We build packing lines for mail-order and spare-parts warehouses. They want to give up plastic tape, so we need an automatic carton sealer that closes the top flaps and seals top and bottom with wetted gummed paper tape.

1. Volume: 20 machines a year, each built to order. Works cost: no more than €30,000.
2. Cartons: ordinary four-flap boxes, 250 to 600 mm long and wide, 150 to 600 mm high, up to 30 kg. They arrive filled, with the top flaps standing and the bottom flaps folded but not taped. Contents may push the top up by 15 mm.
3. Sizes come mixed, in any order. Nobody sets the machine between cartons. At least five a minute.
4. Tape: rolls 360 mm in diameter and 70 mm wide, on a 70 mm core. Each strip must be pressed at least 35 mm down both ends of the carton. Operators change rolls without tools.
5. It stands between two roller conveyors whose rollers are 745 mm above the floor at the top. Floors are out of level by up to 25 mm.
6. Room: 3.0 m along the line and 1.7 m deep. The operator's panel may stand out further.
7. Mass: no more than 850 kg, for our customers' goods lifts.
8. Supplies: 400 V three-phase, 1.6 kW; air at 5 bar. Electrical protection IP54.
9. Nobody may reach a dangerous part, from the conveyor ends either. Reach distances to ISO 13857, stopping distances to ISO 13855.
10. Our shop has welding, milling, turning, sawing and an assembly hall. Nearby suppliers do castings, sheet metal, plastics and rubber moulding, printing in plastic or metal, machined plate, extrusions, coatings and circuit boards. Everything in the automation catalogues can be had within weeks.

The designer's answer:

**What a mixed stream of cartons asks**

1. **Load cases.** A 30 kg carton weighs 294 N. At worst one roller carries all of it: 294 × 1,032 / 4 = 75,900 N mm, over 2,690 mm³ for a 50 × 1.5 tube, is 28 MPa. Five a minute leaves 12 s a carton. The machine must find width and height itself. On a four-flap box the side flaps are half the width, so the height is the flap's top less half the width.

2. **Air for most motions.** There are 18 driven motions besides the water pump. Thirteen run between two ends, against the carton or up to a sensor, so they get air cylinders. At an assumed €700 each, thirteen servo axes would take €9,100, almost a third of the cost aim. Only the infeed rollers, two side belts and two tape feeds are electric.

**Carrying and centring**

3. **Bed.** Eight driven rollers bring the carton in, with a pop-up stop among them; 22 idle ones carry it on. The pitch of 95.25 mm is ten links of 06B chain, so short equal chains join the driven rollers. Beside the bottom taping head the rollers are split. A 250 mm carton still rests on 54 mm of roller at each side.

4. **Side belts.** Two belts grip the carton, centre it on the tape's line and drive it. Their faces close from 606 to 242 mm. Each 32 N m gearmotor pulls 32 / 0.0485 = 660 N. Each belt has 89 rubber grip blocks, so a year needs 3,560, enough for a simple two-part mould. The block is a fishtail that parts at its tips.

5. **Keeping the belts parallel.** Each belt unit slides on two 30 mm bars, 952 mm apart. One rocker, at the inlet bar, would leave a carton gripped near the outlet twisting the unit on a lever of over 1.1 m. So two rockers, joined by a link, draw each unit at two places 539 mm apart. One 40 mm cylinder turns them; its position transducer gives the width, and a regulator sets the grip.

**Reaching over the carton**

6. **Lift.** A gantry astride the bed would put posts in the front door openings. I stand a portal behind the bed, inside the guard, and reach forward from its beam with two cantilevers. The beam moves from 105 mm below to 360 mm above its setting for a 240 mm carton, which covers 135 to 600 mm. The moving parts are estimated at 107 kg, 1,050 N. A 50 mm cylinder gives 982 N at 5 bar and fails; a 63 mm one gives 1,559 N. Two chains and a top shaft keep the far end level, and a rod lock holds the beam when air is lost.

7. **Rail load.** The top head, about 35 kg, hangs 620 mm ahead of the lift cylinder: 213 N m. It hangs close to the outlet's rail, so that rail's two runners, 220 mm apart, take most of it: at most 970 N each. Even if all 1,050 N hung there, each would take 1,050 × 0.62 / 0.22 = 2,960 N, and size 20 runners are rated above 10 kN.

8. **Floating head.** A rigid head would crush a bulging carton. This one rises 20 mm on a short rail. Two springs of 0.68 N/mm, compressed 130 mm, carry 177 N, about half its weight. The rest presses the flaps.

**Folding four flaps in order**

9. **Front and rear.** A thin nose without a drive, its tip 73 to 83 mm above the carton, catches even the 125 mm flap of the narrowest box. The rear flap must be pushed in the direction of travel, so a fixed part can't do it. An air-driven arm rides a carriage with a 500 mm stroke and holds the flap down.

10. **Sides.** Two long blades hang on parallel links and close from 633 to 163 mm. One stroke serves every width. The links are 260 mm long: on 200 mm ones the blades' arc would dip 38 and pass 17 above the carton, too low for a bulge. These dip 28.

**Feeding, cutting and wetting tape**

11. **Two heads, shared pieces.** Each has a rubber feed roller, a guillotine, a bristle brush in a warmed trough and two press arms. The blade's edge is skewed 11 mm over 100, so the cut runs across the tape; a 20 mm cylinder gives 157 N for it. Press rollers start 43 mm down the carton's end: 102 × cos 24° − 50. Only the top head's first arm is longer, 116 mm: a carton that bulges 15 mm lifts the head about 19, and a 102 mm arm would then reach only 24 down its front end. It swings 54° in place of 52, to lift its roller clear of the carton's top. Blades are hardened 420 stainless steel; the trough, always wet, is 304.

12. **Rolls.** A knob holds each reel's outer disc. The lower reel lies flat under the bed, and its roll lifts off below the rear rail.

**Open ends that pass a 600 mm box**

13. **Curtains, not tunnels.** Tunnels with the 850 mm reach of ISO 13857 would make a 2,440 mm base 4,140 mm long, and a person could still crawl in. Each end gets a 14 mm light curtain. Its beams stand upright, so a carton blinds only its own width; level beams would be blinded right across.

14. **Stopping.** At 14 mm resolution ISO 13855 asks 2,000 mm/s × stopping time. The belt blocks at the outlet lie 246 mm behind the beams, and the closing belt units at the inlet 251 mm. I estimate 110 ms, so 220 mm. Every further 0.1 s would cost 200 mm, so the belt motors have spring brakes. The exit press arm lies about as near. It pushes with up to 6 / 0.102 = 59 N, and its own stopping time must be measured too. A plate with an 8 mm tape slot shuts off the top feed roller, 27 mm behind it; 20 is asked.

**Making twenty a year**

- Frame, beam and guard: 40 mm aluminium T-slot profile, sawn square, cross-drilled and tapped in its cores. It needs no weld jig or paint.
- Brackets, head plates, covers: laser-cut and bent, with tapped holes in the flat. No press tools.
- Rollers' cores, spindles, hubs: turned. Doors: 8 mm polycarbonate, routed.
- Bought: cylinders, gearmotors, rails, belts, chains, idle rollers, valves, switchgear, pump.
- Cables and hoses reach the beam through two cable chains, and the carriage through a small one. A valve island on the beam and one under the bed keep tubes short.

**Putting it together**

1. Bolt up the base with the slide bars in it.
2. Hang the rockers, width cylinder and carton stop.
3. Fit the bench-built bottom head and its reel.
4. Fit the infeed drive, bed members and rollers, then the belt units.
5. Raise the portal; hang the beam, shimmed between its rails.
6. Add the cantilevers, folders and top head.
7. Mount the cabinet, water and air.
8. Fit guard, doors, curtains and console; wire, pipe and measure stopping times.

For service, thumb screws free the brushes and slacken the tape nip.

**Check against the brief**

- Volume: for 20 a year the grip block is the only piece with a mould; the shop's hours a machine are still to be worked out.
- Cost: not costed. Air axes, profile and laser-cut sheet serve it.
- Carton sizes: met for heights of 150 to 600 mm, as the lift covers 135 to 600, though 600 mm is the lift's end. Width is to be tested at 600 mm, where a filled box has only 3 mm each side at the open belts. Length is to be tested: on a 600 × 250 box the rear flap is still 176 mm short of the nose when the side blades close, so the arm must hold it meanwhile.
- 30 kg: met on the rollers, at 28 MPa where mild steel yields at 235; the blow of a moving carton on the pop-up stop is to be tested. So are the untaped bottom flaps: beside the bottom head the rollers end 69 mm from the seam, and flaps that sag 12 mm touch the head's plates. It would then need support strips.
- Bulge of 15 mm: to be tested at the head, which rises 20. Its shoes stand 4 above the carton and must ride over two flaps of about 4 mm too: 15 + 8 − 4 = 19. To be tested under the rear arm. Met under the side blades, which must clear 15 + 8 = 23: they hang 55 above the carton, dip 260 × (1 − cos 26.9°) = 28 and so pass at 27.
- Five a minute, unset: to be tested. The largest carton travels 2.7 m at 0.4 m/s, 6.8 s; belts and folders add 2.5 s and a full lift 2.3 s, so at least 11.6 s before starts and stops, as the infeed rollers make only 0.37 m/s. The cycle must be worked out with these; if it passes 12 s, the gearmotors must be faster.
- Tape: the reels take the roll. Pressing down is met on a flat carton, whose flaps lift the head 4 and leave at least 39 mm. It isn't shown on one that bulges 15 mm: it lifts the head about 19, and the long arm reaches 116 × cos 24° − 69 = 37 down the front end, so the lift may stop only 2 mm too high; its accuracy is to be worked out. At the rear end the arm is 102 mm long, and the head must first sink to within 43 − 35 = 8 mm of its lower stop. If it doesn't, that arm must grow too. On a 150 mm carton the long arm's roller clears the lower one by only 150 − 56 − 43 − 48 = 3 mm, to be tested. Rolls come off without tools, but threading a new end means unscrewing the feed covers: missed, unless the new end is stuck to the old tail. Those covers need thumb screws, and magnet switches in the doors' chain, as they shut off the knives. Where the switches sit and how their leads leave the heads is still to be worked out.
- Conveyor height: met at 745 mm, with over 50 mm of foot adjustment each way for floors 25 mm out of level.
- Room: met within 3,000 × 1,700 mm, at 2,690 mm long (2,850 with the beams moved) and 1,506 mm deep over handles and main switch.
- Mass: at most 765 kg as drawn. To be weighed with the panes, panels and curtains named below, for which 85 kg are left.
- Supplies: voltage met, with 400 V motors; air pressure met at the lift, with 1,559 N at 5 bar for 1,050; power to be measured, as the sum is close to the limit. Motors 0.92 / 0.7 (an assumed efficiency) = 1.31 kW, heaters 0.10, tape feeds, pump and controls about 0.12: 1.53 kW.
- IP54: to be tested; boxes have gaskets and glands.
- Guarding: reach through the tape slot met. Stopping distance at the belts to be tested, with only 26 mm in hand. Missed in five places: the guard closes only to 1,848 mm at front and rear, so an arm reaches over it to the lift's top sprockets, 1,770 mm up and close behind the rear panels; the rear flap's arm, with its carriage at the inlet end, stands only about 90 mm behind the inlet's beams; the top head's brush box rises and falls 16 mm behind the outlet's beams, with room left below it for an arm but not for a head; the base is open below the bed, where the belt units' slide blocks run up to their stop collars; and the guard is open from below behind the base, where an arm reaches the lift's bracket as it comes down to 30 mm above its cylinder. The last two need panels, with switched doors at the lower reel and water can; the guard needs panes above its doors and both ends, to the height ISO 13857 asks. The inlet's beams must move out 160 mm, which gives the carriage (90 + 160) / 2,000 = 0.125 s to stop, to be measured. The gap behind them needs panes, a floor and two more rollers, or a 250 mm carton tips into it. The brush box must hinge, so that only its own weight presses; its hold on the tape is to be tested.
- Still unsafe: the strip straight above a carton in a curtain isn't watched, so the line must release one carton a cycle and let none stand there. Added level beams, blanked only up to the carton's top, or at the inlet to the top of its standing flaps, must watch it.
- Still open: the conveyors need a gap between rollers at the beams, which the customer must be asked for. The infeed rollers coast to rest close behind the inlet's beams, so their gearmotor needs a brake like the belts'.

**Next**

1. Draw the guarding and curtain changes. The model below has none of the changes named here yet, and these hold up its release.
2. Draw the feed covers' thumb screws and switches.
3. Weigh it again, and cost it.

design.py (build123d, millimetres) builds the pieces and their assembly, and ends with product, the parts list, where each made piece names the folder of its shop programs. Its other words: bodies: what moves as one, the first standing still; joins: how the copies of a body hold; joints: a tree, each at 0 in the pose drawn; stops: copies that meet at the end of a range; loops: pins that close a linkage; couples: gears, screws, belts and cables; springs: their two ends; cables: drawn only; order: each copy with the way it comes from, and how far; show: about six seconds of the product at work; carries: the load of its use; yearly: how many are made in a year; spec: the ratings, loads, sizes and flows of such a product; drives: what moves each axis; tools: tool points with their payload. Part 1 of 8:

FILE: design.py
"""Automatic carton sealer for wetted gummed paper tape. Cartons run toward -x."""
import math
from collections import defaultdict
from contextlib import contextmanager
from functools import cache
from types import SimpleNamespace

from build123d import *


X, Y, Z = Vector(1, 0, 0), Vector(0, 1, 0), Vector(0, 0, 1)
ON_BASE = (Align.CENTER, Align.CENTER, Align.MIN)
UNDER = (Align.CENTER, Align.CENTER, Align.MAX)

# T-slot profile, series 40, slot 8
CELL, HALF = 40, 20
SLOT_W, SLOT_LIP, SLOT_ROOM, SLOT_WALL, SLOT_DEEP = 8.2, 4.5, 20.4, 7.1, 12.2  # the slot takes standard hammer nuts
CORE_D, CORE_TAP, PROFILE_R = 6.8, 26, 4
SHEET_T, STRAP_T, PLATE_T, EDGE = 2, 3, 4, 0.5  # covers, light brackets, brackets; chamfer of turned ends
CLEAR = {3: 3.4, 4: 4.5, 5: 5.5, 6: 6.6, 8: 9, 10: 11, 12: 13.5}  # clearance holes
COUNTERBORE = {6: 11, 8: 14}
SCREW_LENGTHS = (6, 8, 10, 12, 14, 16, 20, 25, 30, 35, 40, 45, 50, 55, 60, 65, 70, 80, 90, 100, 110, 120, 130, 140, 150)
PITCH = {3: 0.5, 4: 0.7, 5: 0.8, 6: 1, 8: 1.25, 10: 1.5, 12: 1.75, 16: 2}

# Base and guard: x from the outlet end, y from the guard's front
LENGTH, BASE_LOW, BASE_TOP, GUARD_TOP = 2440, 135, 630, 2000
FRONT, REAR, GUARD_REAR = 60, 1140, 1360  # middles of the long rails and of the rear guard
ENDS = (HALF, LENGTH - HALF)
LOW, HIGH = BASE_LOW + HALF, BASE_TOP - CELL  # middles of the low and the top rails
SPAN, ACROSS = LENGTH - 2 * CELL, REAR - FRONT - CELL
MID_LEG, MID_CROSS, HEAD_CROSS, GUIDE_CROSS = 1220, 1235, 702, 2334
SEAM = 580  # y of the cartons' centre line
POST_BOLTS, MID_POST_BOLTS = (LOW, 555), (215, 500)
TRACK_LOW, TRACK_HIGH, TRACK_RISE, GROOVE_W, GROOVE_DEEP, GROOVE_Y = 660, 1828, 20, 8.6, 14, 9
STUB, REAR_POST_LOW = 180, 600
DOOR_W, DOOR_T, DOOR_SLID, MID_DOOR_X = 798, 8, 840, 741
DOOR_LOW = TRACK_LOW + HALF + TRACK_RISE - GROOVE_DEEP
DOOR_PLAY, MAGNET_Z = 3, 1774  # a door grows 1.6 mm in 20 K
DOOR_H = TRACK_HIGH - TRACK_LOW - 2 * (DOOR_LOW - TRACK_LOW) - DOOR_PLAY
HANDLE_Z, HANDLE_PITCH, HANDLE_IN = 1326, 86, 108
FOOT_IN, FOOT_PLATE, FOOT_PLATE_T, FOOT_STUD, FOOT_BASE = 58, 120, 10, 235, 62
FOOT_SCREWS = [(38, 0), (88, 0)], [(0, 38), (0, 88)]  # on the long rail, on the cross rail
BRACE, BRACE_WALL, BRACE_END, BRACE_FOOT, BRACE_HEAD = 20, 2, 17, 145, 445  # tube; the braces' bolts from the long rails
BRACKET_T, CORNER_SCREW, TONGUE_OUT = 6, 26, 22
GUARD_BRACKET_SCREWS = [(REAR, 540), (REAR, 590), (GUARD_REAR, 620), (GUARD_REAR, 700)]
STRUT = (REAR, 215), (GUARD_REAR - 45, 590)

# The guard's ends: a light curtain across each, and clear wings and a floor round the reel's bay
CURTAIN_L, CURTAIN_W, CURTAIN_H, CURTAIN_Y = 1350, 28, 34, (HALF + GUARD_REAR) / 2
CURTAIN_OUT, CURTAIN_CLIPS, CURTAIN_SOCKETS, CURTAIN_PLUG = 41, (-360, 360), (12, 28), 10  # its beams from the side rail's middle; its sockets from its back
BAY_OUT, BAY_GAP, BAY_SCREWS = STUB + 4, BRACKET_T + 2, range(110, 1100, 320)
WING_Z, WING_NOTCH, NOTCH_R, PANE_SCREWS = (BASE_TOP + STRAP_T + 1, GUARD_TOP - CELL - 2), 718, 6, range(800, 1800, 330)

# Roller bed
ROLLER_D, ROLLER_Z, ROLLER_PITCH, FIRST_DRIVEN = 50, 720, 95.25, 1715
BED = ROLLER_Z + ROLLER_D / 2
DRIVEN_X = [FIRST_DRIVEN + k * ROLLER_PITCH for k in range(8)]
LONG_X = [FIRST_DRIVEN - k * ROLLER_PITCH for k in range(1, 11)]
SHORT_X = [FIRST_DRIVEN - k * ROLLER_PITCH for k in range(11, 17)]  # either side of the bottom head
MEMBER_T, MEMBER_TOP, MEMBER_LIP = 4, 752, 28
BED_FRONT, BED_REAR = 84, 1116  # inner faces of the blue members
MEMBER_SCREWS = (93, 657, 1300, 1784, 2352)
AXLE_D, IDLE_AXLE, TUBE_WALL, TUBE_FROM, TUBE_TO = 15, 10, 2, 90, 1072
CHAIN_ROWS, INFEED_DROP, INFEED_STAND = (1088, 1104), 152.4, 40
CHAIN_06B = SimpleNamespace(pitch=9.525, roller=6.35, inner=5.72, wide=13, high=8.2, tooth=5.2, teeth=14)
CHAIN_08B = SimpleNamespace(pitch=12.7, roller=8.51, inner=7.75, wide=17, high=11.8, tooth=7.2, teeth=15)
GEAR_SCREWS = [(a, b) for a in (-25, 25) for b in (-25, 25)]  # worm gearbox, size 40
GEAR_SHAFT, KEY_L, GEAR_T, WORM_OFFSET = 20, 25, 74, 40
LENS, HEAD_CELL_Y, INLET_CELL_Y = 15, -45, 100
KEEL_CELLS = [(FIRST_DRIVEN - k * ROLLER_PITCH - LENS, 0) for k in (5.5, 1.5)]  # they halt the carton for the side folders, and for the lift and the kicker
STOP_X, STOP_BACK = FIRST_DRIVEN + 4.5 * ROLLER_PITCH, 19  # carton stop
SIDE_GUIDE_X, SIDE_GUIDE_Z, GUIDE_ROD_X = (2215, 2435), 796, 17
SIDE_GUIDE_D, SIDE_GUIDE_Y, GUIDE_POST_Y = 32, 322, 430  # y from the seam
POST_FOOT_T, POST_FOOT_SCREWS = 12, [(0, -25), (0, 25)]
CHAIN_GUARD_X, CHAIN_GUARD_Y, CHAIN_GUARD_LOW, CHAIN_GUARD_SCREWS, CHEEK_OFF = (1650, 2432), 1078, 686, (1760, 2050, 2335), 36

# Air cylinders. dead: the body's length less the stroke; shut: between the eyes, or from the foot to the rod's shoulder
PISTON = 12
CYLINDERS = {
    "Width cylinder": SimpleNamespace(bore=40, stroke=200, rod=16, across=54, square=True, neck=26, dead=90, shut=350, pin=12, eye=15.8),
    "Lift cylinder": SimpleNamespace(bore=63, stroke=465, rod=20, across=75, square=True, neck=0, dead=175, shut=670, pin=16),
    "Folder cylinder": SimpleNamespace(bore=32, stroke=50, rod=12, across=46, square=True, neck=22, dead=44, shut=150, pin=10, eye=11.6),
    "Press cylinder": SimpleNamespace(bore=20, stroke=35, rod=8, across=27, square=False, neck=20, dead=68, shut=181, pin=8, eye=16)}  # pivots to ISO 15552 and ISO 6432
STOP_CYLINDER = SimpleNamespace(bore=25, stroke=50, thick=38, wide=90, long=88, rods=32, plate=12, proud=-1)
KNIFE_CYLINDER = SimpleNamespace(bore=20, stroke=20, thick=23, wide=72, long=58, rods=26, plate=24, proud=1)

# Side belts
BELT_PITCH, PULLEY_TEETH, BELT_TEETH, BELT_W, BELT_BACK, BELT_TOOTH = 12.7, 24, 267, 50.8, 2, 2.3
PULLEY_R = BELT_PITCH * PULLEY_TEETH / 2 / math.pi
PULLEY_TIP = PULLEY_R - 0.7
BELT_RUN = (BELT_TEETH - PULLEY_TEETH) * BELT_PITCH / 2
DRIVE_X, BELT_Z, UNIT_Y, CLOSING = 121, 791, 378, 182  # UNIT_Y: from the seam, when open; the belts close from 606 to 242
BLOCKS, BLOCK_W, BLOCK_H, BLOCK_OUT, BLOCK_FOOT, BLOCK_SLOT = 89, 29, 60, 25, 34, (22, 10)
STUD_W, STUD_H, STUD_NECK, STUD_HEAD, STUD_OUT = 5, 14, 6, 8, 10  # the belt's welded studs, over which the blocks are buttoned
SOLE_Z, SOLE_T, SOLE_W, SPINE_W, SPINE_H, SPINE_WALL, SPINE_X = 754, 6, 96, 90, 60, 5, (195, 1592)
COVER_T, CAP_T, LEG_T, LEG_W, LEG_REACH = 5, 10, 6, 90, 48
CAP_CORNERS, CAP_R, CAP_PLAY = [(-24, -24), (95, -30), (95, 30), (-24, 24)], 8, 0.4
WRAP_R, WRAP_RUN, WRAP_LIP, WRAP_SCREWS = 81, 75, 8, [(a, b) for a in (-10, 60) for b in (-40, 40)]  # the drive pulleys' guards, from the shaft
LEG_X = [FIRST_DRIVEN - k * ROLLER_PITCH for k in (12.5, 2.5)]  # in the gaps between rollers
BAR_X, BAR_D, BAR_Z = [x - LEG_REACH for x in LEG_X], 30, HIGH - HALF  # the units' slide bars
SLIDE = SimpleNamespace(wide=78, long=72, high=59.5, wing=49, centre=30, holes=29, apart=64)  # housed ball bush 30, two to a leg
LEG_FOOT_W = 2 * SLIDE.apart + SLIDE.long
SLIDE_SCREWS, LUG_SCREWS_AT = ([(a * SLIDE.holes, b * (SLIDE.apart + row * SLIDE.holes)) for a in (-1, 1) for b in (-1, 1)] for row in (1, -1))
SPINE_SCREWS = [(x + 32, y) for x in LEG_X for y in (-22, 22)]
SPINE_TIES, TUBE_SLEEVE = [(x, 0) for x in (250, 900, 1200)], 10
FENDER_X, FENDER_W, FENDER_SCREWS, FENDER_Y, FENDER_OFF, FENDER_WALL = (1750, 2205), 60, (1800, 1905), 20, 15, 3
REGULATOR_X, REGULATOR_Y = 1977, -22
PILLAR_D, PILLAR_BORE, GEAR_FACE, BEARING_D, BEARING_W = 86, 36, 660, 42, 12  # bearing 6004
PULLEY_HUB_HOLE = 36  # in sole and cover, clear of the drive pulley's hub
ROCKER_R, ROCKER_T, ROCKER_Z, LINK_L, LINK_T, LINK_Z, LUG_T = 110, 12, 501.3, 290, 8, 514.6, 10
COUPLING_L, COUPLING_LINK_Z, EYE_WASHER_T, PIVOT_L = 539, 490.5, 4, 16  # two coupled rockers keep the belts parallel
ROCKER_X, LUG_Z, WIDTH_EYE_Z = (BAR_X[1], BAR_X[1] - COUPLING_L), LINK_Z + LINK_T + 0.4, ROCKER_Z - EYE_WASHER_T - PIVOT_L / 2
WIDTH_ANCHOR = (BAR_X[1] + 455, SEAM - 20)
PIVOT_BLOCK, PIVOT_SCREWS = (40, 60), [(0, -21), (0, 21)]
PAN, PAN_DROP, PAN_SCREWS = (150, 135, 32), (80, 60), [(-138, -25), (138, -25)]  # the rockers' guards: half length, half width, rim
KEEL_W, KEEL_T = 100, 10  # flat bar under the bed

# Lift
PORTAL_X, PORTAL_Y, PORTAL_TOP = (190, 2370), REAR + 3 * HALF, 1870
PORTAL_SPAN = PORTAL_X[1] - PORTAL_X[0] - CELL
PORTAL_MID = sum(PORTAL_X) / 2
PORTAL_TIES, GUSSET, GUSSET_SCREWS = (700, 1400, 2000), 150, [(0, -60), (0, -110), (60, 0), (110, 0)]
SIDE_COVER, SIDE_COVER_SCREWS = (1205, 1338, 660, 1825), (700, 1240, 1785)
SCREEN_Y, SCREEN_Z, SCREEN_NOTCH = (925, PORTAL_Y), (BED + 2, PORTAL_TOP), MEMBER_TOP + 6  # clear screen at the inlet
RAIL_LOW, RAIL_L, RAIL_HOLES, RAIL_Y = 810, 920, range(40, 920, 120), PORTAL_Y - HALF
RAIL_H, RAIL_GRIP, RUNNER_SCREWS = 30, 9, [(a, b) for a in (-18, 18) for b in (-16, 16)]  # profile rail, size 20
RUNNER_Z, CARRIAGE_T = (975, 1195), 10
BEAM_Y, BEAM_Z, END_BLOCK_Y = 1100, 1050, (1020, 1152)
CARRIAGE_X = PORTAL_SPAN / 2 - RAIL_H - CARRIAGE_T  # from the portal's middle
BEAM_SHIM = 2
BEAM_L = 2 * (CARRIAGE_X - 3 * CELL - BEAM_SHIM)
BEAM_TOP, BEAM_FRONT, BEAM_BACK = BEAM_Z + CELL, BEAM_Y - CELL, BEAM_Y + CELL
LIFT = (-105, 360)
SHAFT_D, SHAFT_Z, LIFT_CHAIN_RUN, CHAIN_X = 20, 1770, 120.5 * CHAIN_08B.pitch, CARRIAGE_X - CELL
HANGER_X, HANGER_W, HANGER_T, HANGER_LOW, HANGER_HIGH, HUB_PIN = (35 - CHAIN_X, 0, CHAIN_X - 35), 65, 20, 22, PORTAL_TOP - CELL - SHAFT_Z, 14
LIFT_CYLINDER_X, LIFT_FOOT_T, LIFT_FOOT_SCREWS = 440, 12, [(a, b) for a in (-52, 52) for b in (-HALF, HALF)]
LIFT_BRACKET_T, LIFT_BRACKET_Z = 8, LOW + HALF + LIFT_FOOT_T + CYLINDERS["Lift cylinder"].shut - LIFT[0]
ENERGY_X, ENERGY_Y, ENERGY_R, ENERGY_BEND_Z, ENERGY_FIXED_Z = CARRIAGE_X - 5 * HALF, 1085, 92, 1445, 1280  # cable carrier chains
STRIP_X, STRIP_SCREWS = (1200, 2180), range(1230, 2180, 115)

# Cantilevers and folders
SOLE = 985  # the top of the carton that the beam is set to
ARM_X, ARM_FRONT = (740, 1020), 340
ARM_GAP = (ARM_X[0] + HALF, ARM_X[1] - CELL)
ARM_Z = BEAM_TOP + CELL
ARM_PLATE_T, ARM_PLATE_SCREWS = 10, (715, 765, 860, 940, 1000, 1065)  # ties both cantilevers to the beam's back
FOLDER_Y, POST_H, FOLDER_HORN, HINGE_D = 220, 146, 55.2, 16
FOLDER_Z = ARM_Z + CELL + POST_H - HALF
FOLDER_ARM, FOLDER_SWING, STAY_OFF, CARRIER_EDGE = 260, 53.8, 50, 15  # the blades hang on parallel links, and close from 633 to 163
MAST_H, MAST_T, MAST_SCREWS = 175, 12, [(-75, ARM_Z + z - FOLDER_Z) for z in (-HALF, HALF)] + [(0, -32)]
BLADE_H, BLADE_X, BLADE_FLARE, BLADE_T = 48, (680, 1130, 1350), 16, 6
LEVER_T, LEVER_X, BLADE_SCREWS = 12, (ARM_GAP[0] + 7.2, ARM_GAP[1] - 7.2), (-16, 16)
CARRIER_X = (LEVER_X[0] + LEVER_T + 1.2, LEVER_X[1] - LEVER_T - 1.2, ARM_X[0] - HALF - MAST_T / 2)
NOSE_T, NOSE_LOW, NOSE_TOP, NOSE_SOLE, NOSE_TIP, NOSE_RAMP = 3, 3, 83, (1040, 1300), 1490, 8  # heights over the carton; the ramp in degrees
NOSE_BOLTS, NOSE_EAR, NOSE_GUIDE_T, NOSE_GUIDE_W = [(738, 68), (828, 68)], (1063, 1090, 150), 12, 40
SHOE_LOW, SHOE_SOLE, SHOE_TIP, SHOE_SCREWS = 4, (635, 690), (975, 92), [(650, 135), (646, 22)]
RODLESS_X, TROLLEY_X, TROLLEY_L, TROLLEY_H, TROLLEY = (1375, 2185), 1905, 140, 70, (-400, 100)
TROLLEY_SCREWS = [(a, b) for a in (-45, 45) for b in (-16, 16)]
KICKER_LEAN, KICKER_TILT, KICKER_FOLD_Y, KICKER_L, KICKER_T, KICKER_SWING = 27, 24, 1012, 376, 6, 95
KICKER_W, KICKER_ARM_T, FINGER_L, FINGER_ANGLE = 26, 8, 165, 73
KICKER_SCREWS, KICKER_HUB = [(a, b) for a in (-26, 26) for b in (-18, -58)], [(-10, 0), (10, 0)]
TRAY_X, TRAY_SCREWS, LOOP_X, LOOP_LOW = (1350, 1760), (1400, 1730), (1600, 1700), BEAM_Z + 3
STRAP_X, STRAP_Y, STRAP_L, STRAP_W, STRAP_HOLES, STRAP_CELL = -87, 965, 175, 30, (18, 33), 161  # x from the trolley
VALVE_X, VALVE_Y, JUNCTION_X = 1065, 1095, 2078
BED_VALVE_X, BED_JUNCTION_Y = 2080, 900
FLOAT, FLOAT_RAIL, FLOAT_RAIL_HOLES, FLOAT_LOW, FLOAT_T = 20, 220, (20, 80, 140, 200), 1015, 8  # the top head's float
FLOAT_TOP, FLOAT_FLANGE, FLOAT_HALF, BUFFER_Y, BUFFER_L, FLOAT_SPRING_Y = 270, 61, 58, 14, 12, 42
FLOAT_SPRING = SimpleNamespace(wire=2, outer=24, coils=22, fitted=75, free=205)  # the two carry half of the head

# Taping heads: x as the machine's, y across from the seam, z away from the carton. Feed, knife
HEAD_X, HEAD_IN, HEAD_T, HEAD_LOW, HEAD_HIGH, END_T = (40, 682), 55, 6, 12, 155, 10
HEAD_OUT = HEAD_IN + HEAD_T
PRESS_MID, PRESS_HALF, PRESS_PIVOT, PRESS_ANCHOR = 283.5, 198.5, 50, 86
PRESS_L, PRESS_ANGLE, PRESS_SWING, PRESS_HORN, PRESS_EYE = 102, 24, 52, 39.5, 8.2
LONG_PRESS_L, LONG_SWING, LONG_HORN = 116, 54, 38.3  # the top head's entry arm
YOKE_IN, YOKE_T, ROD_D, ROD_BORE, CORE_OD, TYRE_BORE, TYRE_D, TYRE_W = 46, 3, 10, 10.1, 28, 28.1, 48, 84
CORE_EDGE, CORE_PLAY, CLUTCH_D, CLUTCH_L, ANVIL_T, FIXED_BLADE_T = 0.8, 1.5, 14, 12, 20, 3.8
TAPE_X, TAPE_W, FEED_Z, EAR = 580, 70, 190, (510, 645, 225)
FEED_X, PINCH_X = TAPE_X - TYRE_D / 2, TAPE_X + TYRE_D / 2 - 0.8  # the tyres press on each other
FEED_SCREWS = [(a, b) for a in (-16, 16) for b in (-16, 16)]
KNIFE_BED, KNIFE_X, SHEAR_X, SHEAR_Z, ANVIL_X = (455, 576, 102, 112), 456, 582, 136, (586, 621)
ANVIL_Z = SHEAR_Z - FIXED_BLADE_T - ANVIL_T
SHEAR_W = 88  # between the fixed blade's horns, for tape up to 80 wide
KNIFE_SCREWS, SPRING_POSTS, SHEAR_SCREWS = [(463, -13), (508, 13)], [(528, -24), (528, 24)], [(612, -20), (612, 20)]
CHUTE, TAPE_GAP = [(KNIFE_BED[1], KNIFE_BED[3] + 3), (KNIFE_BED[1], 38), (566, 23), (549, 13)], 2.5  # the tape runs between the chute and its guide
CHUTE_MOUTH = (KNIFE_BED[1] - 12, SHEAR_Z - 7)  # its lip flares under the moving blade
BRUSH_D, BRUSH_W, BRUSH_AT, PINCH_SLOT, WINDOW_D, WINDOW = 50, 80, (603.1, 62), 3, 54, (641, 78)
WETTER_X, WETTER_W, WETTER_H, WETTER_UNDER = 582.7, 50, 30, 13  # it stands upright under its brush in both heads
TROUGH, TROUGH_R, TROUGH_LIP = (45, 2.5, 43.5, 16), 5.5, 5  # half length, from, to, depth; how far the wall at the tape is cut down
OUTLET_SCREWS, INLET_SCREWS = [(HEAD_X[0] + 5, z) for z in (112, 143)], [(HEAD_X[1] - 5, z) for z in (52, 99, 146)]
BED_SCREWS, ANVIL_SCREWS, CHUTE_Y = [(470, 107), (545, 107)], [(595, 122), (613, 122)], (-46, 46)
WETTER_SCREWS, WATER_PORT, HEATER = [(8, 8), (24, 8)], (24, 23), (39.5, 7)  # in the wetter's ends
LEAD_HOLE, LEAD_HOLE_D = (631, 120), 8  # for the thermostat's lead
DRIP_X, DRIP_Z, DRIP_SIDE, DRIP_NOTCH, DRIP_SLOT, DRIP_SCREWS = (497, 659), (157, 305), 195, (528, 628, 250), (269, 281), [(518, 205), (637, 205)]  # under the bottom head
FLOAT_Z, INLET_TOP, HANG_SCREWS = (80, 160), FLOAT_TOP - FLOAT_T - FLOAT, [(y, BED - HIGH - HALF) for y in (-35, 35)]
BRUSH_BOX_X, BRUSH_BOX_Z, BRUSH_SCREWS, BOX_SCREWS = (-185, 70), (26, 100), (-150, -10), [(58, 42), (58, 76)]
BRISTLE_DIP, BRISTLE_WEAR = 4, 6  # below the carton's top; the slots in the box
HOOD_SCREWS = [(522, 212), (633, 170)]
ANVIL_GAP, KNIFE_GUARD_X, KNIFE_GUARD_TOP, KNIFE_GUARD_SCREWS, TAPE_SLOT = 6, EAR[0] - 3, EAR[2] + 10, [(521, 172), (521, 212)], (43, 204, 212)  # the slot: half width, from, to
REEL, REEL_D, DISC_T, HUB_D, HUB_BORE, HUB_L, HUB_PCD = (60, 401), 400, 3, 69.4, 20, 82, 48
ROLL_CORE, PLUNGER_D, PLUNGER_L, THRUST_T, SPINDLE_GROOVE = 70, 8, 9, 1.5, (16, 6)
DANCER, DANCER_L, DANCER_ANGLE, DANCER_SWING, DANCER_TIE, DANCER_TAIL = (225, 200), 323, 12.5, 6, (20, 160), 25
BRAKE_AT, BRAKE_D, SPRING_ROD, WAIST_D, WAIST_L = (-70, -3), 24, (120, 145), 7.5, 12.5
GUIDE_ROLLER, LOWER_GUIDE, GATHER_X = (385, 205), (TAPE_X + CORE_OD / 2, 242), 420
LOWER_REEL_X, LOWER_REEL_Z, REEL_HANGER_W, REEL_HANGER_HOLE = 985, 350, 30, 35
REEL_HANGERS = (HEAD_CROSS + HALF, 715, 1), (HEAD_CROSS + HALF, 1040, 1), (MID_CROSS - HALF, 1040, -1)  # x, y, and the way its foot points

# Console, electrical box, water and air
ARM_PIVOT, ARM_REACH, ARM_YAW, ARM_SWING, ARM_TUBE_Z, ARM_TUBE_D, ARM_TUBE_WALL, SOCKET_D = (1290, -50), 347, 19.4, 110, 612, 48.3, 3.2, 66
WALL_X, WALL_Z, WALL_T, WALL_SCREWS = 1305, 510, 8, [(a, b) for a in (-44, 44) for b in (-34, 34)]
CONSOLE_YAW, CONSOLE_LEAN, CONSOLE_FACE, COUPLING_Z = 18, 29, (-20, -118, 1115), 915
CONSOLE_W, CONSOLE_H, BOX_D, BOX_T, BEZEL_T, FACE_T = 400, 225, 100, 2, 10, 2
GASKET_W, GASKET_T, GASKET_GAP = 5, 3, 2  # the pillars hold each lid this far off its box
CONSOLE_BACK = -FACE_T - BEZEL_T - BOX_D
BUTTONS = [(-154 + 68 * column, -10 - 31 * row) for row in range(3) for column in range(4)]
STOP_BUTTON, PANEL_HOLE = (126, -44), 22.3  # IEC 60947-5-1
FACE_SCREWS = [(a, b) for a in (-65, 65) for b in (-97, 97)] + [(-185, 0), (185, 0)]
LAMPS = [(u, 70 - 12.5 * k) for u in (36, 100) for k in range(5)] + [(-150, 67), (-130, 61), (-140, 30), (-133, 24), (-70, 30), (-63, 24)]
GREEN_LAMPS = (0, 1, 9)
BOARD_MID, BOARD_W, BOARD_H, BOARD_R, BOARD_T, BOARD_GAP = (-22, 49), 290, 76, 2, 1.6, 8  # the lamps' board
MULTICORE_PLUG, BUTTON_PLUG = (36, 0), (48, 0)
BOARD_SCREWS = [(a, b) for a in (-139, 0, 139) for b in (-32, 32)]
CONSOLE_PILLARS = [(a, b) for a in (-190, 190) for b in (-102, 102)]
COUPLING_SCREWS, CONSOLE_ENTRY = [(20 + a, b) for a in (-32, 32) for b in (-42, 95)], (20, 41)
GRIP_D, GRIP_SPAN, GRIP_STUB, GRIP_OUT, GRIP_SPLAY, GRIP_R, GRIP_TAP = 12, 140, 28, 78, 45, 25, 14
CABINET_Y, CABINET_Z, CABINET_W, CABINET_H, CABINET_D, ISOLATOR_Z = 1050, 1200, 300, 600, 130, 1100
CABINET_PILLARS = [(a, b) for a in (-135, 135) for b in (-285, 285)]
EARTH_STUD, DUCTS = (-105, -250), (258, 100, -75, -262)
DIN_ROWS, DIN_L, GLANDS = (190, 10, -170), 260, (-254, -222, -112, -80, -48, 68, 100, 132, -16, 36, 164, 196, -190)
TANK_AT, TANK, TRAY_Z, TRAY_RIM = (1030, 95), (160, 190, 225), LOW + HALF + CELL, 28
PUMP_X, PUMP_BACK, PUMP_CHANNELS, AIR_UNIT_Z = 1385, 170, (15, 29, 43, 57), 415


# ---------------------------------------------------------------- modelling helpers
PIECES = {}
ALU, ALU_PLATE, STEEL, TURNING, STAINLESS, ACETAL = "aluminium 6063-T6", "aluminium 6061-T6", "mild steel S235", "free-cutting steel 11SMnPb30", "stainless steel 304", "acetal (POM)"
BLUE, YELLOW, GREY, BLACK, ZINC = "#1670d0 paint", "#d99a10 paint", "#a9aaa8 paint", "black paint", "zinc steel"


def made(name, material, finish, like=None, **more):
    """Lists a piece that the shop makes; like: the piece whose shape and folder it shares."""
    def listed(function):
        PIECES[name] = {"folder": (like or name).lower().replace(" ", "_"), "material": material, "finish": finish, **more}
        return cache(function)
    return listed


def bought(name, sold_as, material, finish, grams, **more):
    """Lists a bought piece."""
    def listed(function):
        PIECES[name] = {"bought": sold_as, "material": material, "finish": finish, "grams": grams, **more}
        return cache(function)
    return listed


def thread(d, start, end, male=False, pitch=None):
    return {"male": male, "d": d, "pitch": pitch or PITCH[d], "from": list(start), "to": list(end)}


def tapped(d, points, z0, z1):
    return [thread(d, (x, y, z0), (x, y, z1)) for x, y in points]


def seat(origin, z=Z, x=None):
    """A place with its z axis along z."""
    z = Vector(z)
    return Location(Plane(Vector(origin), x_dir=x or (Y if abs(z.X) > 0.9 else X), z_dir=z))


def spot(at, p):
    return (at * Pos(Vector(p))).position


def turn(at, v):
    return spot(at, v) - at.position


def polar(r, degrees):
    return r * math.cos(math.radians(degrees)), r * math.sin(math.radians(degrees))


def drilled(d, depth, points, way=-Z):
    """Holes from these points along way, to be subtracted."""
    return [Solid.make_cylinder(d / 2, depth, Plane(Vector(p), z_dir=way)) for p in points]


def block(x, y, z):
    """A box between two x, two y and two z."""
    return Solid.make_box(x[1] - x[0], y[1] - y[0], z[1] - z[0], Plane((x[0], y[0], z[0])))


def rectangle(x0, x1, y0, y1):
    return [(x0, y0), (x1, y0), (x1, y1), (x0, y1)]


def outline(corners, radius=0):
    with BuildSketch() as sketch:
        turns = sum(a[0] * b[1] - a[1] * b[0] for a, b in zip(corners, corners[1:] + corners[:1]))
        Polygon(*(corners if turns > 0 else corners[::-1]), align=None)
        if radius:
            fillet(sketch.vertices(), radius)
    return sketch.sketch


def plate(corners, thickness, holes=(), radius=3, slots=(), cuts=()):
    """A flat piece on z = 0. holes: (diameter, points); slots: (width, from, to); cuts: holes in its edges."""
    with BuildPart() as piece:
        extrude(outline(corners, radius), amount=thickness)
        if holes or slots:
            with BuildSketch():
                for d, points in holes:
                    with Locations(*points):
                        Circle(d / 2)
                for width, a, b in slots:
                    with Locations(((a[0] + b[0]) / 2, (a[1] + b[1]) / 2)):
                        SlotCenterToCenter(math.dist(a, b), width, rotation=math.degrees(math.atan2(b[1] - a[1], b[0] - a[0])))
            extrude(amount=thickness, mode=Mode.SUBTRACT)
        if cuts:
            add(cuts, mode=Mode.SUBTRACT)
    return piece.part


def folded(line, thickness, radius=None):
    """The section of a bent sheet. line is one face; the metal lies to its left."""
    radius = radius or thickness * (1 if thickness < 3 else 1.25)
    points = [Vector(p) for p in line]
    normals = [Z.cross(b - a).normalized() for a, b in zip(points, points[1:])]
    pairs = list(zip(normals[:1] + normals, normals + normals[-1:]))
    other = [p + (a + b) * (thickness / (1 + a.dot(b))) for p, (a, b) in zip(points, pairs)]
    with BuildSketch() as section:
        add(outline([(p.X, p.Y) for p in points + other[::-1]]))
        for near, far, (a, b) in list(zip(points, other, pairs))[1:-1]:
            inside, outside = (far, near) if a.cross(b).Z > 0 else (near, far)
            fillet(section.vertices().sort_by_distance(inside)[0], radius)
            fillet(section.vertices().sort_by_distance(outside)[0], radius + thickness)
    return section.sketch


def angle(width, foot, upright, thickness, foot_holes, upright_holes):
    """An angle bracket along x: its foot lies on z = 0 toward +y, its back on y = 0. Holes: (diameter, points)."""
    with BuildPart() as bracket:
        extrude(Plane.YZ * folded([(0, upright), (0, 0), (foot, 0)], thickness), amount=width / 2, both=True)
        add(drilled(foot_holes[0], thickness, [(x, y, 0) for x, y in foot_holes[1]], Z) + drilled(upright_holes[0], thickness, [(x, 0, z) for x, z in upright_holes[1]], Y), mode=Mode.SUBTRACT)
    return bracket.part


def pan(width, height, depth, thickness, cuts):
    """An open box folded from one blank, its floor on z = 0. The relieved corners are closed with sealant, which isn't drawn"""
    corner = 2 * thickness + 1
    with BuildPart() as box:
        for plane, a, b in ((Plane.XZ, width / 2, height / 2), (Plane.YZ, height / 2, width / 2)):
            extrude(plane * folded([(-a, depth), (-a, 0), (a, 0), (a, depth)], thickness), amount=b - corner, both=True)
            with BuildSketch(plane):
                with Locations(*[(s * (a - thickness / 2), (depth + corner) / 2) for s in (-1, 1)]):
                    Rectangle(thickness, depth - corner)
            extrude(amount=b - thickness - 0.2, both=True)
        add(cuts, mode=Mode.SUBTRACT)
    return box.part


def turned(steps, bores=(), edge=EDGE):
    """A round piece along z from 0. steps: (diameter, length); bores: (diameter, from, to)."""
    with BuildPart() as piece:
        z = 0
        for d, length in steps:
            with Locations((0, 0, z)):
                Cylinder(d / 2, length, align=ON_BASE)
            z += length
        if edge:
            ends = piece.edges().filter_by(GeomType.CIRCLE).group_by(Axis.Z)
            chamfer(ends[0] + ends[-1], edge)
        for d, start, end in bores:
            with Locations((0, 0, start)):
                Cylinder(d / 2, end - start, align=ON_BASE, mode=Mode.SUBTRACT)
    return piece.part


def sleeve(d, bore, length):
    return turned([(d, length)], [(bore, 0, length)], edge=0)


def box_tube(width, height, wall, length, cuts):
    with BuildPart() as tube:
        with BuildSketch():
            RectangleRounded(width, height, 2 * wall)
            RectangleRounded(width - 2 * wall, height - 2 * wall, wall, mode=Mode.SUBTRACT)
        extrude(amount=length)
        add(cuts, mode=Mode.SUBTRACT)
    return tube.part


def tube_plug(size, wall, head, deep):
    """The tube's end lies on z = 0; four ribs grip its bore."""
    bore = size - 2 * wall
    with BuildPart() as plug:
        with BuildSketch():
            RectangleRounded(size, size, 2 * wall)
        extrude(amount=head)
        with BuildSketch():
            RectangleRounded(bore - 2.4, bore - 2.4, wall)
        extrude(amount=-deep)
        with BuildSketch(*[Plane.XY.offset(-deep * k / 4.6) for k in range(1, 5)]):
            RectangleRounded(bore + 0.06, bore + 0.06, wall + 0.03)
        extrude(amount=0.9)
        add(block((2.6 - bore / 2, bore / 2 - 2.6), (2.6 - bore / 2, bore / 2 - 2.6), (-deep, 0)), mode=Mode.SUBTRACT)
    return plug.part


def cores(cells):
    return [((i - (cells[0] - 1) / 2) * CELL, (j - (cells[1] - 1) / 2) * CELL) for i in range(cells[0]) for j in range(cells[1])]


@cache
def profile_section(cells, track=False):
    """T-slot profile of so many cells. A door track has two grooves in place of its top slot."""
    width, height = CELL * cells[0], CELL * cells[1]
    half_slot = [(SLOT_W / 2, 1), (SLOT_W / 2, -SLOT_LIP), (SLOT_ROOM / 2, -SLOT_LIP), (SLOT_ROOM / 2, -SLOT_WALL), (SLOT_ROOM / 2 + SLOT_WALL - SLOT_DEEP, -SLOT_DEEP)]
    slot = outline(half_slot + [(-x, y) for x, y in half_slot[::-1]])
    quarter = [(SLOT_DEEP, 5), (6, 11.2), (6, HALF - SLOT_LIP)]
    half_void = quarter + [(-x, y) for x, y in quarter[::-1]]
    void = outline(half_void + [(-x, -y) for x, y in half_void])
    mouths = [Location((x, s * height / 2), 90 - 90 * s) for x, _ in cores((cells[0], 1)) for s in ((-1,) if track else (-1, 1))]
    mouths += [Location((s * width / 2, y), -90 * s) for _, y in cores((1, cells[1])) for s in (-1, 1)]
    voids = [Location(p) for p in cores((cells[0] - 1, cells[1]))] + [Location(p, 90) for p in cores((cells[0], cells[1] - 1))]
    with BuildSketch() as section:
        with Locations((0, TRACK_RISE / 2 * track)):
            RectangleRounded(width, height + TRACK_RISE * track, 1.5 if track else PROFILE_R)
        add([at * slot for at in mouths] + [at * void for at in voids], mode=Mode.SUBTRACT)
        with Locations(*cores(cells)):
            Circle(CORE_D / 2, mode=Mode.SUBTRACT)
        if min(cells) > 1:
            with Locations(*cores((cells[0] - 1, cells[1] - 1))):
                Rectangle(2 * SLOT_DEEP, 2 * SLOT_DEEP, mode=Mode.SUBTRACT)
        if track:
            with Locations((-GROOVE_Y, HALF + TRACK_RISE), (GROOVE_Y, HALF + TRACK_RISE)):
                Rectangle(GROOVE_W, 2 * GROOVE_DEEP, mode=Mode.SUBTRACT)
            with Locations((0, HALF - 1.5)):
                Rectangle(CELL - 14, 7, mode=Mode.SUBTRACT)
            with Locations((-HALF, HALF), (HALF, HALF)):
                Rectangle(3, 3, rotation=45, mode=Mode.SUBTRACT)
    return section.sketch


BARS = {}


def bolt(z, side, offset=0, d=8, sunk=None):
    """A counterbored bolt through a profile at z, put in from side: M8 into a core, M6 into a hammer nut."""
    return SimpleNamespace(z=z, side=side, offset=offset, d=d, sunk=sunk)


def bolt_line(cells, b):
    """Where the bolt enters, how wide the profile is there, and the depth and diameter of its counterbore."""
    through = CELL * cells[abs(b.side.Y) > 0.5]
    sunk, across = (14, COUNTERBORE[6]) if b.d == 6 and through == CELL else (12.5, COUNTERBORE[8])
    return b.side * (through / 2) + (X if abs(b.side.Y) > 0.5 else Y) * b.offset + Z * b.z, through, sunk if b.sunk is None else b.sunk, across


def bar(name, cells, length, taps=(), bolts=(), track=False):
    """Lists a length of profile along z from 0, and gives its function. taps: the ends (0, 1) whose cores are tapped M8."""
    BARS[name] = SimpleNamespace(cells=cells, length=length, taps=taps, bolts=bolts, track=track)

    def make():
        with BuildPart() as piece:
            extrude(profile_section(cells, track), amount=length)
            cuts = [hole for end in taps for hole in drilled(8, CORE_TAP, [(x, y, end * length) for x, y in cores(cells)], Z * (1 - 2 * end))]
            for b in bolts:
                mouth, through, sunk, wide = bolt_line(cells, b)
                cuts += drilled(CLEAR[b.d], through, [mouth], -b.side) + (drilled(wide, sunk, [mouth], -b.side) if sunk else [])
            if cuts:
                add(cuts, mode=Mode.SUBTRACT)
        return piece.part
    return made(name, ALU, "aluminium")(make)


# ---------------------------------------------------------------- standard parts
STANDARD = {"Cap": "ISO4762", "Button": "ISO7380", "Hex": "ISO4017", "Set": "ISO4026", "Flat": "ISO10642"}
HEADS = {"Cap": {3: (5.5, 3, 2.5), 4: (7, 4, 3), 5: (8.5, 5, 4), 6: (10, 6, 5), 8: (13, 8, 6), 10: (16, 10, 8), 12: (18, 12, 10)},
         "Button": {3: (5.7, 1.65, 2), 4: (7.6, 2.2, 2.5), 5: (9.5, 2.75, 3), 6: (10.5, 3.3, 4), 8: (14, 4.4, 5)},
         "Hex": {6: (10, 4, 0), 8: (13, 5.3, 0), 12: (18, 7.5, 0)},
         "Flat": {6: (13.44, 0, 4)},
         "Set": {4: (0, 0, 2), 5: (0, 0, 2.5), 6: (0, 0, 3)}}  # across, high, key
NUTS = {4: (7, 3.2), 5: (8, 4.7), 6: (10, 5.2), 8: (13, 6.8), 12: (18, 10.8), 16: (24, 14.8)}
WASHERS = {5: (5.3, 10, 1), 6: (6.4, 12, 1.6), 8: (8.4, 16, 1.6), 10: (10.5, 20, 2), 12: (13, 24, 2.5)}
SHOULDERS = {6: (5, 9.5, 10, 4.5, 3), 8: (6, 11, 13, 5.5, 4), 10: (8, 13, 16, 7, 5), 12: (10, 16, 18, 9, 6)}  # thread, its length, head across, high, key
BUSHES = {10: (12, 18, 1), 12: (14, 20, 1), 16: (18, 24, 1), 20: (23, 30, 1.5)}  # housing bore, flange across, thick


def countersinks(d, points):
    across = HEADS["Flat"][d][0]
    return [Solid.make_cone(across / 2, d / 2, (across - d) / 2, Plane(Vector(p), z_dir=-Z)) for p in points]


@cache
def make_screw(kind, d, length):
    across, high, key = HEADS[kind][d]
    with BuildPart() as screw:
        Cylinder(d / 2, length, align=UNDER)
        chamfer(screw.edges().sort_by(Axis.Z)[0], 0.075 * d)
        if kind == "Cap":
            Cylinder(across / 2, high, align=ON_BASE)
        elif kind == "Button":
            with BuildSketch(Plane.XZ):
                with BuildLine():
                    Polyline((0.62 * key, high), (0, high), (0, 0), (across / 2, 0), (across / 2, 0.15 * high))
                    RadiusArc((across / 2, 0.15 * high), (0.62 * key, high), -0.6 * across)
                make_face()
            revolve(axis=Axis.Z)
        elif kind == "Flat":
            add(countersinks(d, [(0, 0, 0)]))
        elif kind == "Hex":
            with BuildSketch():
                RegularPolygon(across / 2, 6, major_radius=False)
            extrude(amount=high)
        if key:
            with BuildSketch(Plane.XY.offset(high)):
                RegularPolygon(key / 2, 6, major_radius=False)
            extrude(amount=-0.55 * (high or d), mode=Mode.SUBTRACT)
    return screw.part


@cache
def make_shoulder_screw(d, length):
    """ISO 7379; the shoulder's end stands on z = 0."""
    m, threaded, across, high, key = SHOULDERS[d]
    with BuildPart() as screw:
        Cylinder(m / 2, threaded, align=UNDER)
        Cylinder(d / 2 - 0.02, length, align=ON_BASE)
        with Locations((0, 0, length)):
            Cylinder(across / 2, high, align=ON_BASE)
        with BuildSketch(Plane.XY.offset(length + high)):
            RegularPolygon(key / 2, 6, major_radius=False)
        extrude(amount=-0.6 * high, mode=Mode.SUBTRACT)
    return screw.part


@cache
def make_nut(d, high=None):
    with BuildPart() as nut:
        with BuildSketch():
            RegularPolygon(NUTS[d][0] / 2, 6, major_radius=False)
            Circle(d / 2, mode=Mode.SUBTRACT)
        extrude(amount=high or NUTS[d][1])
    return nut.part


@cache
def make_lock_nut(d):
    """ISO 7040"""
    with BuildPart() as nut:
        add([make_nut(d), sleeve(NUTS[d][0] - 1.1, d, 1.2 * d)])
    return nut.part


@cache
def make_washer(d):
    bore, across, thick = WASHERS[d]
    return turned([(across, thick)], [(bore, 0, thick)], edge=0)


@cache
def make_hammer_nut(d):
    """Drawn turned and tight: its shoulders lie on z = 0 and the slot runs along x."""
    with BuildPart() as nut:
        extrude(Plane.YZ * outline([(-9.5, 0), (-9.5, -2.5), (-7, -5), (7, -5), (9.5, -2.5), (9.5, 0)]), amount=3.9, both=True)
        for length, amount, mode in ((19, -5, Mode.INTERSECT), (7.8, 2.2, Mode.ADD)):
            with BuildSketch() as plan:
                Rectangle(7.8, length)
                fillet([v for v in plan.vertices() if v.X * v.Y > 0], 3.5)
            extrude(amount=amount, mode=mode)
        Cylinder(d / 2, 20, mode=Mode.SUBTRACT)
    return nut.part


@cache
def make_bush(d, length):
    """Dry-running flanged bush; the flange seats on z = 0."""
    housing, flange, thick = BUSHES[d]
    with BuildPart() as bush:
        Cylinder(housing / 2, length - thick, align=UNDER)
        Cylinder(flange / 2, thick, align=ON_BASE)
        Cylinder(d / 2 + 0.03, 3 * length, mode=Mode.SUBTRACT)
    return bush.part


# ---------------------------------------------------------------- base and guard
def corner_leg(name, side):
    return bar(name, (1, 1), BASE_TOP - BASE_LOW, bolts=[bolt(HALF, side), bolt(HIGH - HALF - BASE_LOW, side), bolt(HIGH + HALF - BASE_LOW, -Y)])


def top_rail(name, outside):
    crossings = [bolt(x - CELL, outside, z) for x in (HEAD_CROSS, MID_CROSS, GUIDE_CROSS) for z in (-HALF, HALF)]
    return bar(name, (1, 2), SPAN, (0, 1), crossings + [bolt(x - CELL, outside, BAR_Z - HIGH) for x in BAR_X] + [bolt(MID_LEG - CELL, Y)])


def guard_post(name, low, outside, top, more=()):
    return bar(name, (1, 1), GUARD_TOP - low, bolts=[bolt(z - low, outside) for z in (TRACK_LOW, TRACK_HIGH)] + [bolt(GUARD_TOP - HALF - low, top), *more])


POST_FIXINGS = [bolt(z - BASE_LOW, -Y, d=6) for z in POST_BOLTS]
make_left_leg = corner_leg("Left leg", -X)
make_right_leg = corner_leg("Right leg", X)
make_mid_leg = bar("Mid leg", (1, 1), HIGH - CELL - LOW - HALF, (0, 1))
make_low_rail = bar("Low rail", (1, 1), SPAN, (0, 1), [bolt(MID_LEG - CELL, -Y)])
make_front_top_rail = top_rail("Front top rail", -X)
make_rear_top_rail = top_rail("Rear top rail", X)
make_low_cross_rail = bar("Low cross rail", (1, 1), ACROSS)
make_top_cross_rail = bar("Top cross rail", (1, 2), ACROSS, (0, 1))
make_front_left_post = guard_post("Front left post", BASE_LOW, -X, X, POST_FIXINGS)
make_front_right_post = guard_post("Front right post", BASE_LOW, X, -Y, POST_FIXINGS)
make_rear_left_post = guard_post("Rear left post", REAR_POST_LOW, -X, X)
make_rear_right_post = guard_post("Rear right post", REAR_POST_LOW, X, Y)
make_mid_post = bar("Mid post", (1, 1), HIGH - BASE_LOW, bolts=[bolt(z - BASE_LOW, -Y, d=6) for z in MID_POST_BOLTS])
make_door_track = bar("Door track", (1, 1), SPAN, (0, 1), track=True)
make_side_rail = bar("Side rail", (1, 1), GUARD_REAR - 3 * HALF, (0, 1))
make_guard_stub = bar("Guard stub", (1, 1), STUB, (1,), [bolt(HALF, -X)])


@made("Foot plate", STEEL, ZINC, threads=tapped(16, [(FOOT_IN, FOOT_IN)], 0, FOOT_PLATE_T))
def make_foot_plate():
    far = FOOT_PLATE - HALF
    return plate([(-HALF, -HALF), (far, -HALF), (far, 55), (55, far), (-HALF, far)], FOOT_PLATE_T, [(CLEAR[6], sum(FOOT_SCREWS, [])), (16, [(FOOT_IN, FOOT_IN)])], 5)


@bought("Foot base", "levelling foot M16 x 235, base 62", "PA6-GF30", "black plastic", 45)
def make_foot_base():
    with BuildPart() as base:
        with BuildSketch(Plane.XZ):
            add(outline([(0, 0), (FOOT_BASE / 2, 0), (FOOT_BASE / 2, 7), (13, 19), (13, 22), (8, 22), (8, 10), (0, 10)]))
        revolve(axis=Axis.Z)
    return base.part


@bought("Foot stud", "levelling foot M16 x 235, base 62", "mild steel", ZINC, 330, threads=[thread(16, (0, 0, 36), (0, 0, FOOT_STUD + 10), True)])
def make_foot_stud():
    with BuildPart() as stud:
        with Locations((0, 0, 10)):
            Cylinder(8, FOOT_STUD, align=ON_BASE)
        chamfer(stud.edges().sort_by(Axis.Z)[-1], 1.2)
        with BuildSketch(Plane.XY.offset(24)):
            RegularPolygon(8.5, 6, major_radius=False)
        extrude(amount=10)
    return stud.part


BRACE_L, STRUT_L = (centres + 2 * BRACE_END for centres in (math.hypot(BRACE_HEAD - BRACE_FOOT, HIGH - HALF - LOW), math.dist(*STRUT)))


def tube_brace(length):
    """Its screws pass the wall at +x, and clamp the other one."""
    holes = [(BRACE / 2, 0, z) for z in (BRACE_END, length - BRACE_END)]
    return box_tube(BRACE, BRACE, BRACE_WALL, length, drilled(CLEAR[6], BRACE, holes, -X) + drilled(COUNTERBORE[6], BRACE / 2, holes, -X))


def plug_for(name, size, wall, head, deep, walls, grams):
    return bought(name, f"tube end plug or cap, plug for tube {size} x {size} x {walls}", "LDPE", "black plastic", grams)(lambda: tube_plug(size, wall, head, deep))


make_brace_plug = plug_for("Brace plug", BRACE, BRACE_WALL, 3, 11, "1-2", 2)
make_stand_plug = plug_for("Stand plug", CELL, 2, 5, 13, "1-2.5", 9)
make_fender_plug = plug_for("Fender plug", FENDER_W, FENDER_WALL, 5, 17, "2-3", 24)


@made("Brace", STEEL, ZINC)
def make_brace():
    return tube_brace(BRACE_L)


@made("Guard strut", STEEL, ZINC)
def make_guard_strut():
    return tube_brace(STRUT_L)


@bought("Strut spacer", "aluminium spacer 16 x 6.4 x 6", "aluminium", "aluminium", 3)
def make_strut_spacer():
    return sleeve(16, 6.4, BRACKET_T)


def from_rear_leg(points):
    return [(y - REAR, z - HIGH) for y, z in points]


@made("Guard bracket", STEEL, ZINC, threads=tapped(6, from_rear_leg(STRUT[1:]), 0, BRACKET_T))
def make_guard_bracket():
    corners = [(REAR - HALF, 525), (REAR + CELL, 525), (GUARD_REAR + HALF, 585), (GUARD_REAR + HALF, 715), (GUARD_REAR - HALF, 715), (GUARD_REAR - 60, BASE_TOP), (REAR - HALF, BASE_TOP)]
    return plate(from_rear_leg(corners), BRACKET_T, [(CLEAR[6], from_rear_leg(GUARD_BRACKET_SCREWS)), (6, from_rear_leg(STRUT[1:]))], 5)

@bought("Corner bracket", "corner bracket 40 x 40 for profile 40, slot 8, with cover", "die-cast aluminium", BLACK, 60)
def make_corner_bracket():
    with BuildPart() as bracket:
        extrude(Plane.YZ * outline([(0, 0), (44, 0), (44, 6), (6, 44), (0, 44)]), amount=18, both=True)
        add(block((-13, 13), (6, 44), (6, 44)), mode=Mode.SUBTRACT)
        add(drilled(CLEAR[6], 6, [(0, CORNER_SCREW, 6)]) + drilled(CLEAR[6], 6, [(0, 0, CORNER_SCREW)], Y), mode=Mode.SUBTRACT)
    return bracket.part


HANDLE_SCREWS, KEY_X = [(0, s * HANDLE_PITCH / 2) for s in (-1, 1)], HANDLE_IN - 8
KEY_SCREWS = [(KEY_X, y, 14) for y in (-12, 12)]


@made("Plain door", "PC", "clear")
def make_plain_door():
    return plate(rectangle(0, DOOR_W, 0, DOOR_H), DOOR_T, radius=0)


made("Rear panel", "PC", "#a39fa1 plastic", like="Plain door")(make_plain_door)


def handle_door(x):
    return plate(rectangle(0, DOOR_W, 0, DOOR_H), DOOR_T, [(CLEAR[6], [(x, HANDLE_Z - DOOR_LOW + v) for _, v in HANDLE_SCREWS])], 0)


@made("Handle door", "PC", "clear")
def make_handle_door():
    return handle_door(HANDLE_IN)


made("Rear door", "PC", "#a39fa1 plastic", like="Handle door")(make_handle_door)


@bought("Door glide", "self-adhesive felt pad 40 x 8 x 3", "felt", "#3c3e42 felt", 0.3)
def make_door_glide():
    return plate(rectangle(-20, 20, 0, DOOR_T), DOOR_PLAY - 0.1, radius=0)


SENSOR_SCREWS = [(-11, 0), (11, 0)]


@bought("Magnet switch", "coded magnetic guard switch, 2 contacts, 24 V 0.5 A", "PA6-GF30", "black plastic", 40)
def make_magnet_switch():
    return plate(rectangle(-18, 18, -38, 10), 12, [(CLEAR[5], SENSOR_SCREWS)])


@bought("Door magnet", "coded actuator for a magnetic guard switch", "ABS", "black plastic", 25)
def make_door_magnet():
    return plate(rectangle(-18, 18, -10, 10), 16)


@made("Handle plate", STAINLESS, "stainless steel")
def make_handle_plate():
    """Lies under the handle. Its flange, toward +x, carries the door switch's key."""
    with BuildPart() as piece:
        extrude(Plane.XZ * folded([(-14, 0), (KEY_X, 0), (KEY_X, TONGUE_OUT + SHEET_T)], SHEET_T), amount=54, both=True)
        add([block((KEY_X - 8, KEY_X), sorted((s * 18, s * 60)), (0, 30)) for s in (-1, 1)], mode=Mode.SUBTRACT)
        add(drilled(CLEAR[6], SHEET_T, [(*p, SHEET_T) for p in HANDLE_SCREWS]) + drilled(CLEAR[4], SHEET_T, KEY_SCREWS, -X), mode=Mode.SUBTRACT)
    return piece.part


@bought("Switch key", "angled coded key for a tongue operated guard door safety switch", "stainless steel", "stainless steel", 18)
def make_switch_key():
    """It enters the switch by 24 when the door is shut."""
    tongue = TONGUE_OUT, TONGUE_OUT + SHEET_T
    with BuildPart() as key:
        add([block((KEY_X, KEY_X + SHEET_T), (-17, 17), (8, tongue[1])), block((KEY_X, KEY_X + 37), (-9, 9), tongue)])
        add([block((KEY_X + 22, KEY_X + 33), sorted((s, s * 6)), tongue) for s in (-1, 1)] + drilled(CLEAR[4], SHEET_T, KEY_SCREWS, X), mode=Mode.SUBTRACT)
    return key.part


@bought("Door handle", "bridge handle, 86 between two M6 inserts", "PA6-GF30", "black plastic", 40, threads=tapped(6, HANDLE_SCREWS, 0, 12))
def make_door_handle():
    half = HANDLE_PITCH / 2 + 11
    with BuildPart() as handle:
        with BuildSketch(Plane.YZ) as side:
            add(outline([(-half, 0), (half, 0), (half - 6, 36), (6 - half, 36)]))
            fillet(side.vertices().group_by(Axis.Y)[-1], 12)
            with Locations((0, 4)):
                RectangleRounded(2 * half - 42, 44, 8, mode=Mode.SUBTRACT)
        extrude(amount=11, both=True)
        add(drilled(6, 12, [(*p, 0) for p in HANDLE_SCREWS], Z), mode=Mode.SUBTRACT)
    return handle.part


SWITCH = "guard door safety switch, tongue operated, 2 NC contacts, 24 V 2 A"
SWITCH_SCREWS = [(0, -35), (0, -85)]


@bought("Switch body", SWITCH, "PA6-GF30", "#e0b000 plastic", 110)
def make_switch_body():
    with BuildPart() as body:
        add(block((-15, 15), (-100, -20), (0, 30)))
        fillet(body.edges().filter_by(Axis.Y), 2)
        add(drilled(18, 14, [(0, -100, 15)], -Y))
        add(drilled(CLEAR[5], 30, [(*p, 30) for p in SWITCH_SCREWS]), mode=Mode.SUBTRACT)
    return body.part


@bought("Switch head", SWITCH, "PA6-GF30", "black plastic", 40)
def make_switch_head():
    with BuildPart() as head:
        add(block((-15, 15), (-20, 19), (0, 30)))
        fillet(head.edges().filter_by(Axis.Y), 2)
        add(block((-15, 15), (-11, 11), (TONGUE_OUT - 8, TONGUE_OUT - 4)), mode=Mode.SUBTRACT)
    return head.part


@bought("Door catch", "spring catch for sliding doors, for profile 40", "stainless steel", "stainless steel", 70)
def make_door_catch():
    with BuildPart() as catch:
        add([block((-18, 18), (-12, 12), (0, 5)), block((18, 92), (-10, 10), (0, 3))])
        add(drilled(CLEAR[6], 5, [(0, 0, 5)]), mode=Mode.SUBTRACT)
    return catch.part


@bought("Track clip", "hanging clip for profile 40", "stainless steel", "stainless steel", 35)
def make_track_clip():
    return plate([(-22, 12), (22, 12), (22, -8), (7, -14), (7, -45), (-7, -45), (-7, -14), (-22, -8)], 5, [(CLEAR[6], [(0, 0)])], 2)


@bought("Door pad", "clip-on glide for 8 mm panels", "rubber EPDM", "black rubber", 5)
def make_door_pad():
    with BuildPart() as pad:
        add(block((-14, 0), (-14, 14), (-2, DOOR_T + 2)))
        add(block((-14, 0), (-14, 14), (0, DOOR_T)), mode=Mode.SUBTRACT)
        add(block((0, 1), (-14, 14), (-2, DOOR_T + 2)))
    return pad.part


CURTAIN = f"safety light curtain, type 4, field {CURTAIN_L}, resolution 14 mm, 12 ms, pattern muting, 24 V 0.15 A, IP65"


def curtain_bar():
    """It looks along +z. Two clips on its back lie on z = 0, and reach toward +x."""
    half, end, front = CURTAIN_W / 2, CURTAIN_L / 2, STRAP_T + CURTAIN_H
    with BuildPart() as unit:
        extrude(Plane.XZ * outline(rectangle(-half, half, STRAP_T, front), 2), amount=end, both=True)
        add([block((-half, CURTAIN_OUT + 14), (y - 15, y + 15), (0, STRAP_T)) for y in CURTAIN_CLIPS])
        add([socket for s in (-1, 1) for socket in drilled(10, CURTAIN_PLUG, [(0, s * end, z) for z in CURTAIN_SOCKETS], Y * s)])
        add(block((-8, 8), (2 - end, end - 2), (front - 1, front)), mode=Mode.SUBTRACT)  # window
        add(drilled(CLEAR[6], STRAP_T, [(CURTAIN_OUT, y, 0) for y in CURTAIN_CLIPS], Z), mode=Mode.SUBTRACT)
    return unit.part


make_curtain_emitter = bought("Curtain emitter", f"{CURTAIN}: emitter, with two clips", "aluminium", "aluminium", 1550)(curtain_bar)
make_curtain_receiver = bought("Curtain receiver", f"{CURTAIN}: receiver, two safety outputs, series inputs, with two clips", "aluminium", "aluminium", 1600)(curtain_bar)


@made("Bay floor", STEEL, ZINC)
def make_bay_floor():
    """Shuts the reel's bay from below, and carries the outlet's emitter. Its tongue lies on the cross rail, between the bed members."""
    front, rear, tongue = CELL, GUARD_REAR - HALF, (BED_FRONT + 4, BED_REAR - 4)
    corners = [(-BAY_OUT, front), (-BAY_GAP, front), (-BAY_GAP, tongue[0]), (CELL - 2, tongue[0]), (CELL - 2, tongue[1]), (-BAY_GAP, tongue[1]), (-BAY_GAP, rear), (-BAY_OUT, rear)]
    return plate(corners, STRAP_T, [(CLEAR[6], [(ENDS[0], y) for y in BAY_SCREWS] + [(HALF - STUB, CURTAIN_Y + y) for y in CURTAIN_CLIPS])])


WING_CORNER, SCREEN_CORNER = (BAY_OUT - BAY_GAP, WING_NOTCH - WING_Z[0]), (CHAIN_GUARD_Y - 4 - SCREEN_Y[0], SCREEN_NOTCH - SCREEN_Z[0])


def notched_pane(wide, low, top, corner):
    """It is screwed on along its edge at +x, above the notch. The wide holes let it grow."""
    u, v = corner
    with BuildPart() as pane:
        with BuildSketch() as blank:
            add(outline([(0, 0), (u, 0), (u, v), (wide, v), (wide, top - low), (0, top - low)]))
            fillet(blank.vertices().sort_by_distance((u, v, 0))[0], NOTCH_R)
            with Locations(*[(wide - HALF, z - low) for z in PANE_SCREWS]):
                Circle(CLEAR[8] / 2, mode=Mode.SUBTRACT)
        extrude(amount=DOOR_T)
    return pane.part


@made("Bay wing", "PC", "clear")
def make_bay_wing():
    """Shuts the reel's bay from the post to the curtain. Its notch clears the guard bracket."""
    return notched_pane(BAY_OUT + CELL, *WING_Z, WING_CORNER)


@made("Lift screen", "PC", "clear")
def make_lift_screen():
    """Stands between the inlet's curtain and the lift's runners and chain. Its foot is too close to the first roller for a finger; its notch clears the chain cover."""
    return notched_pane(SCREEN_Y[1] - SCREEN_Y[0], *SCREEN_Z, SCREEN_CORNER)


# ---------------------------------------------------------------- chains, gearmotors and air cylinders
def pitch_radius(chain):
    return chain.pitch / 2 / math.sin(math.pi / chain.teeth)
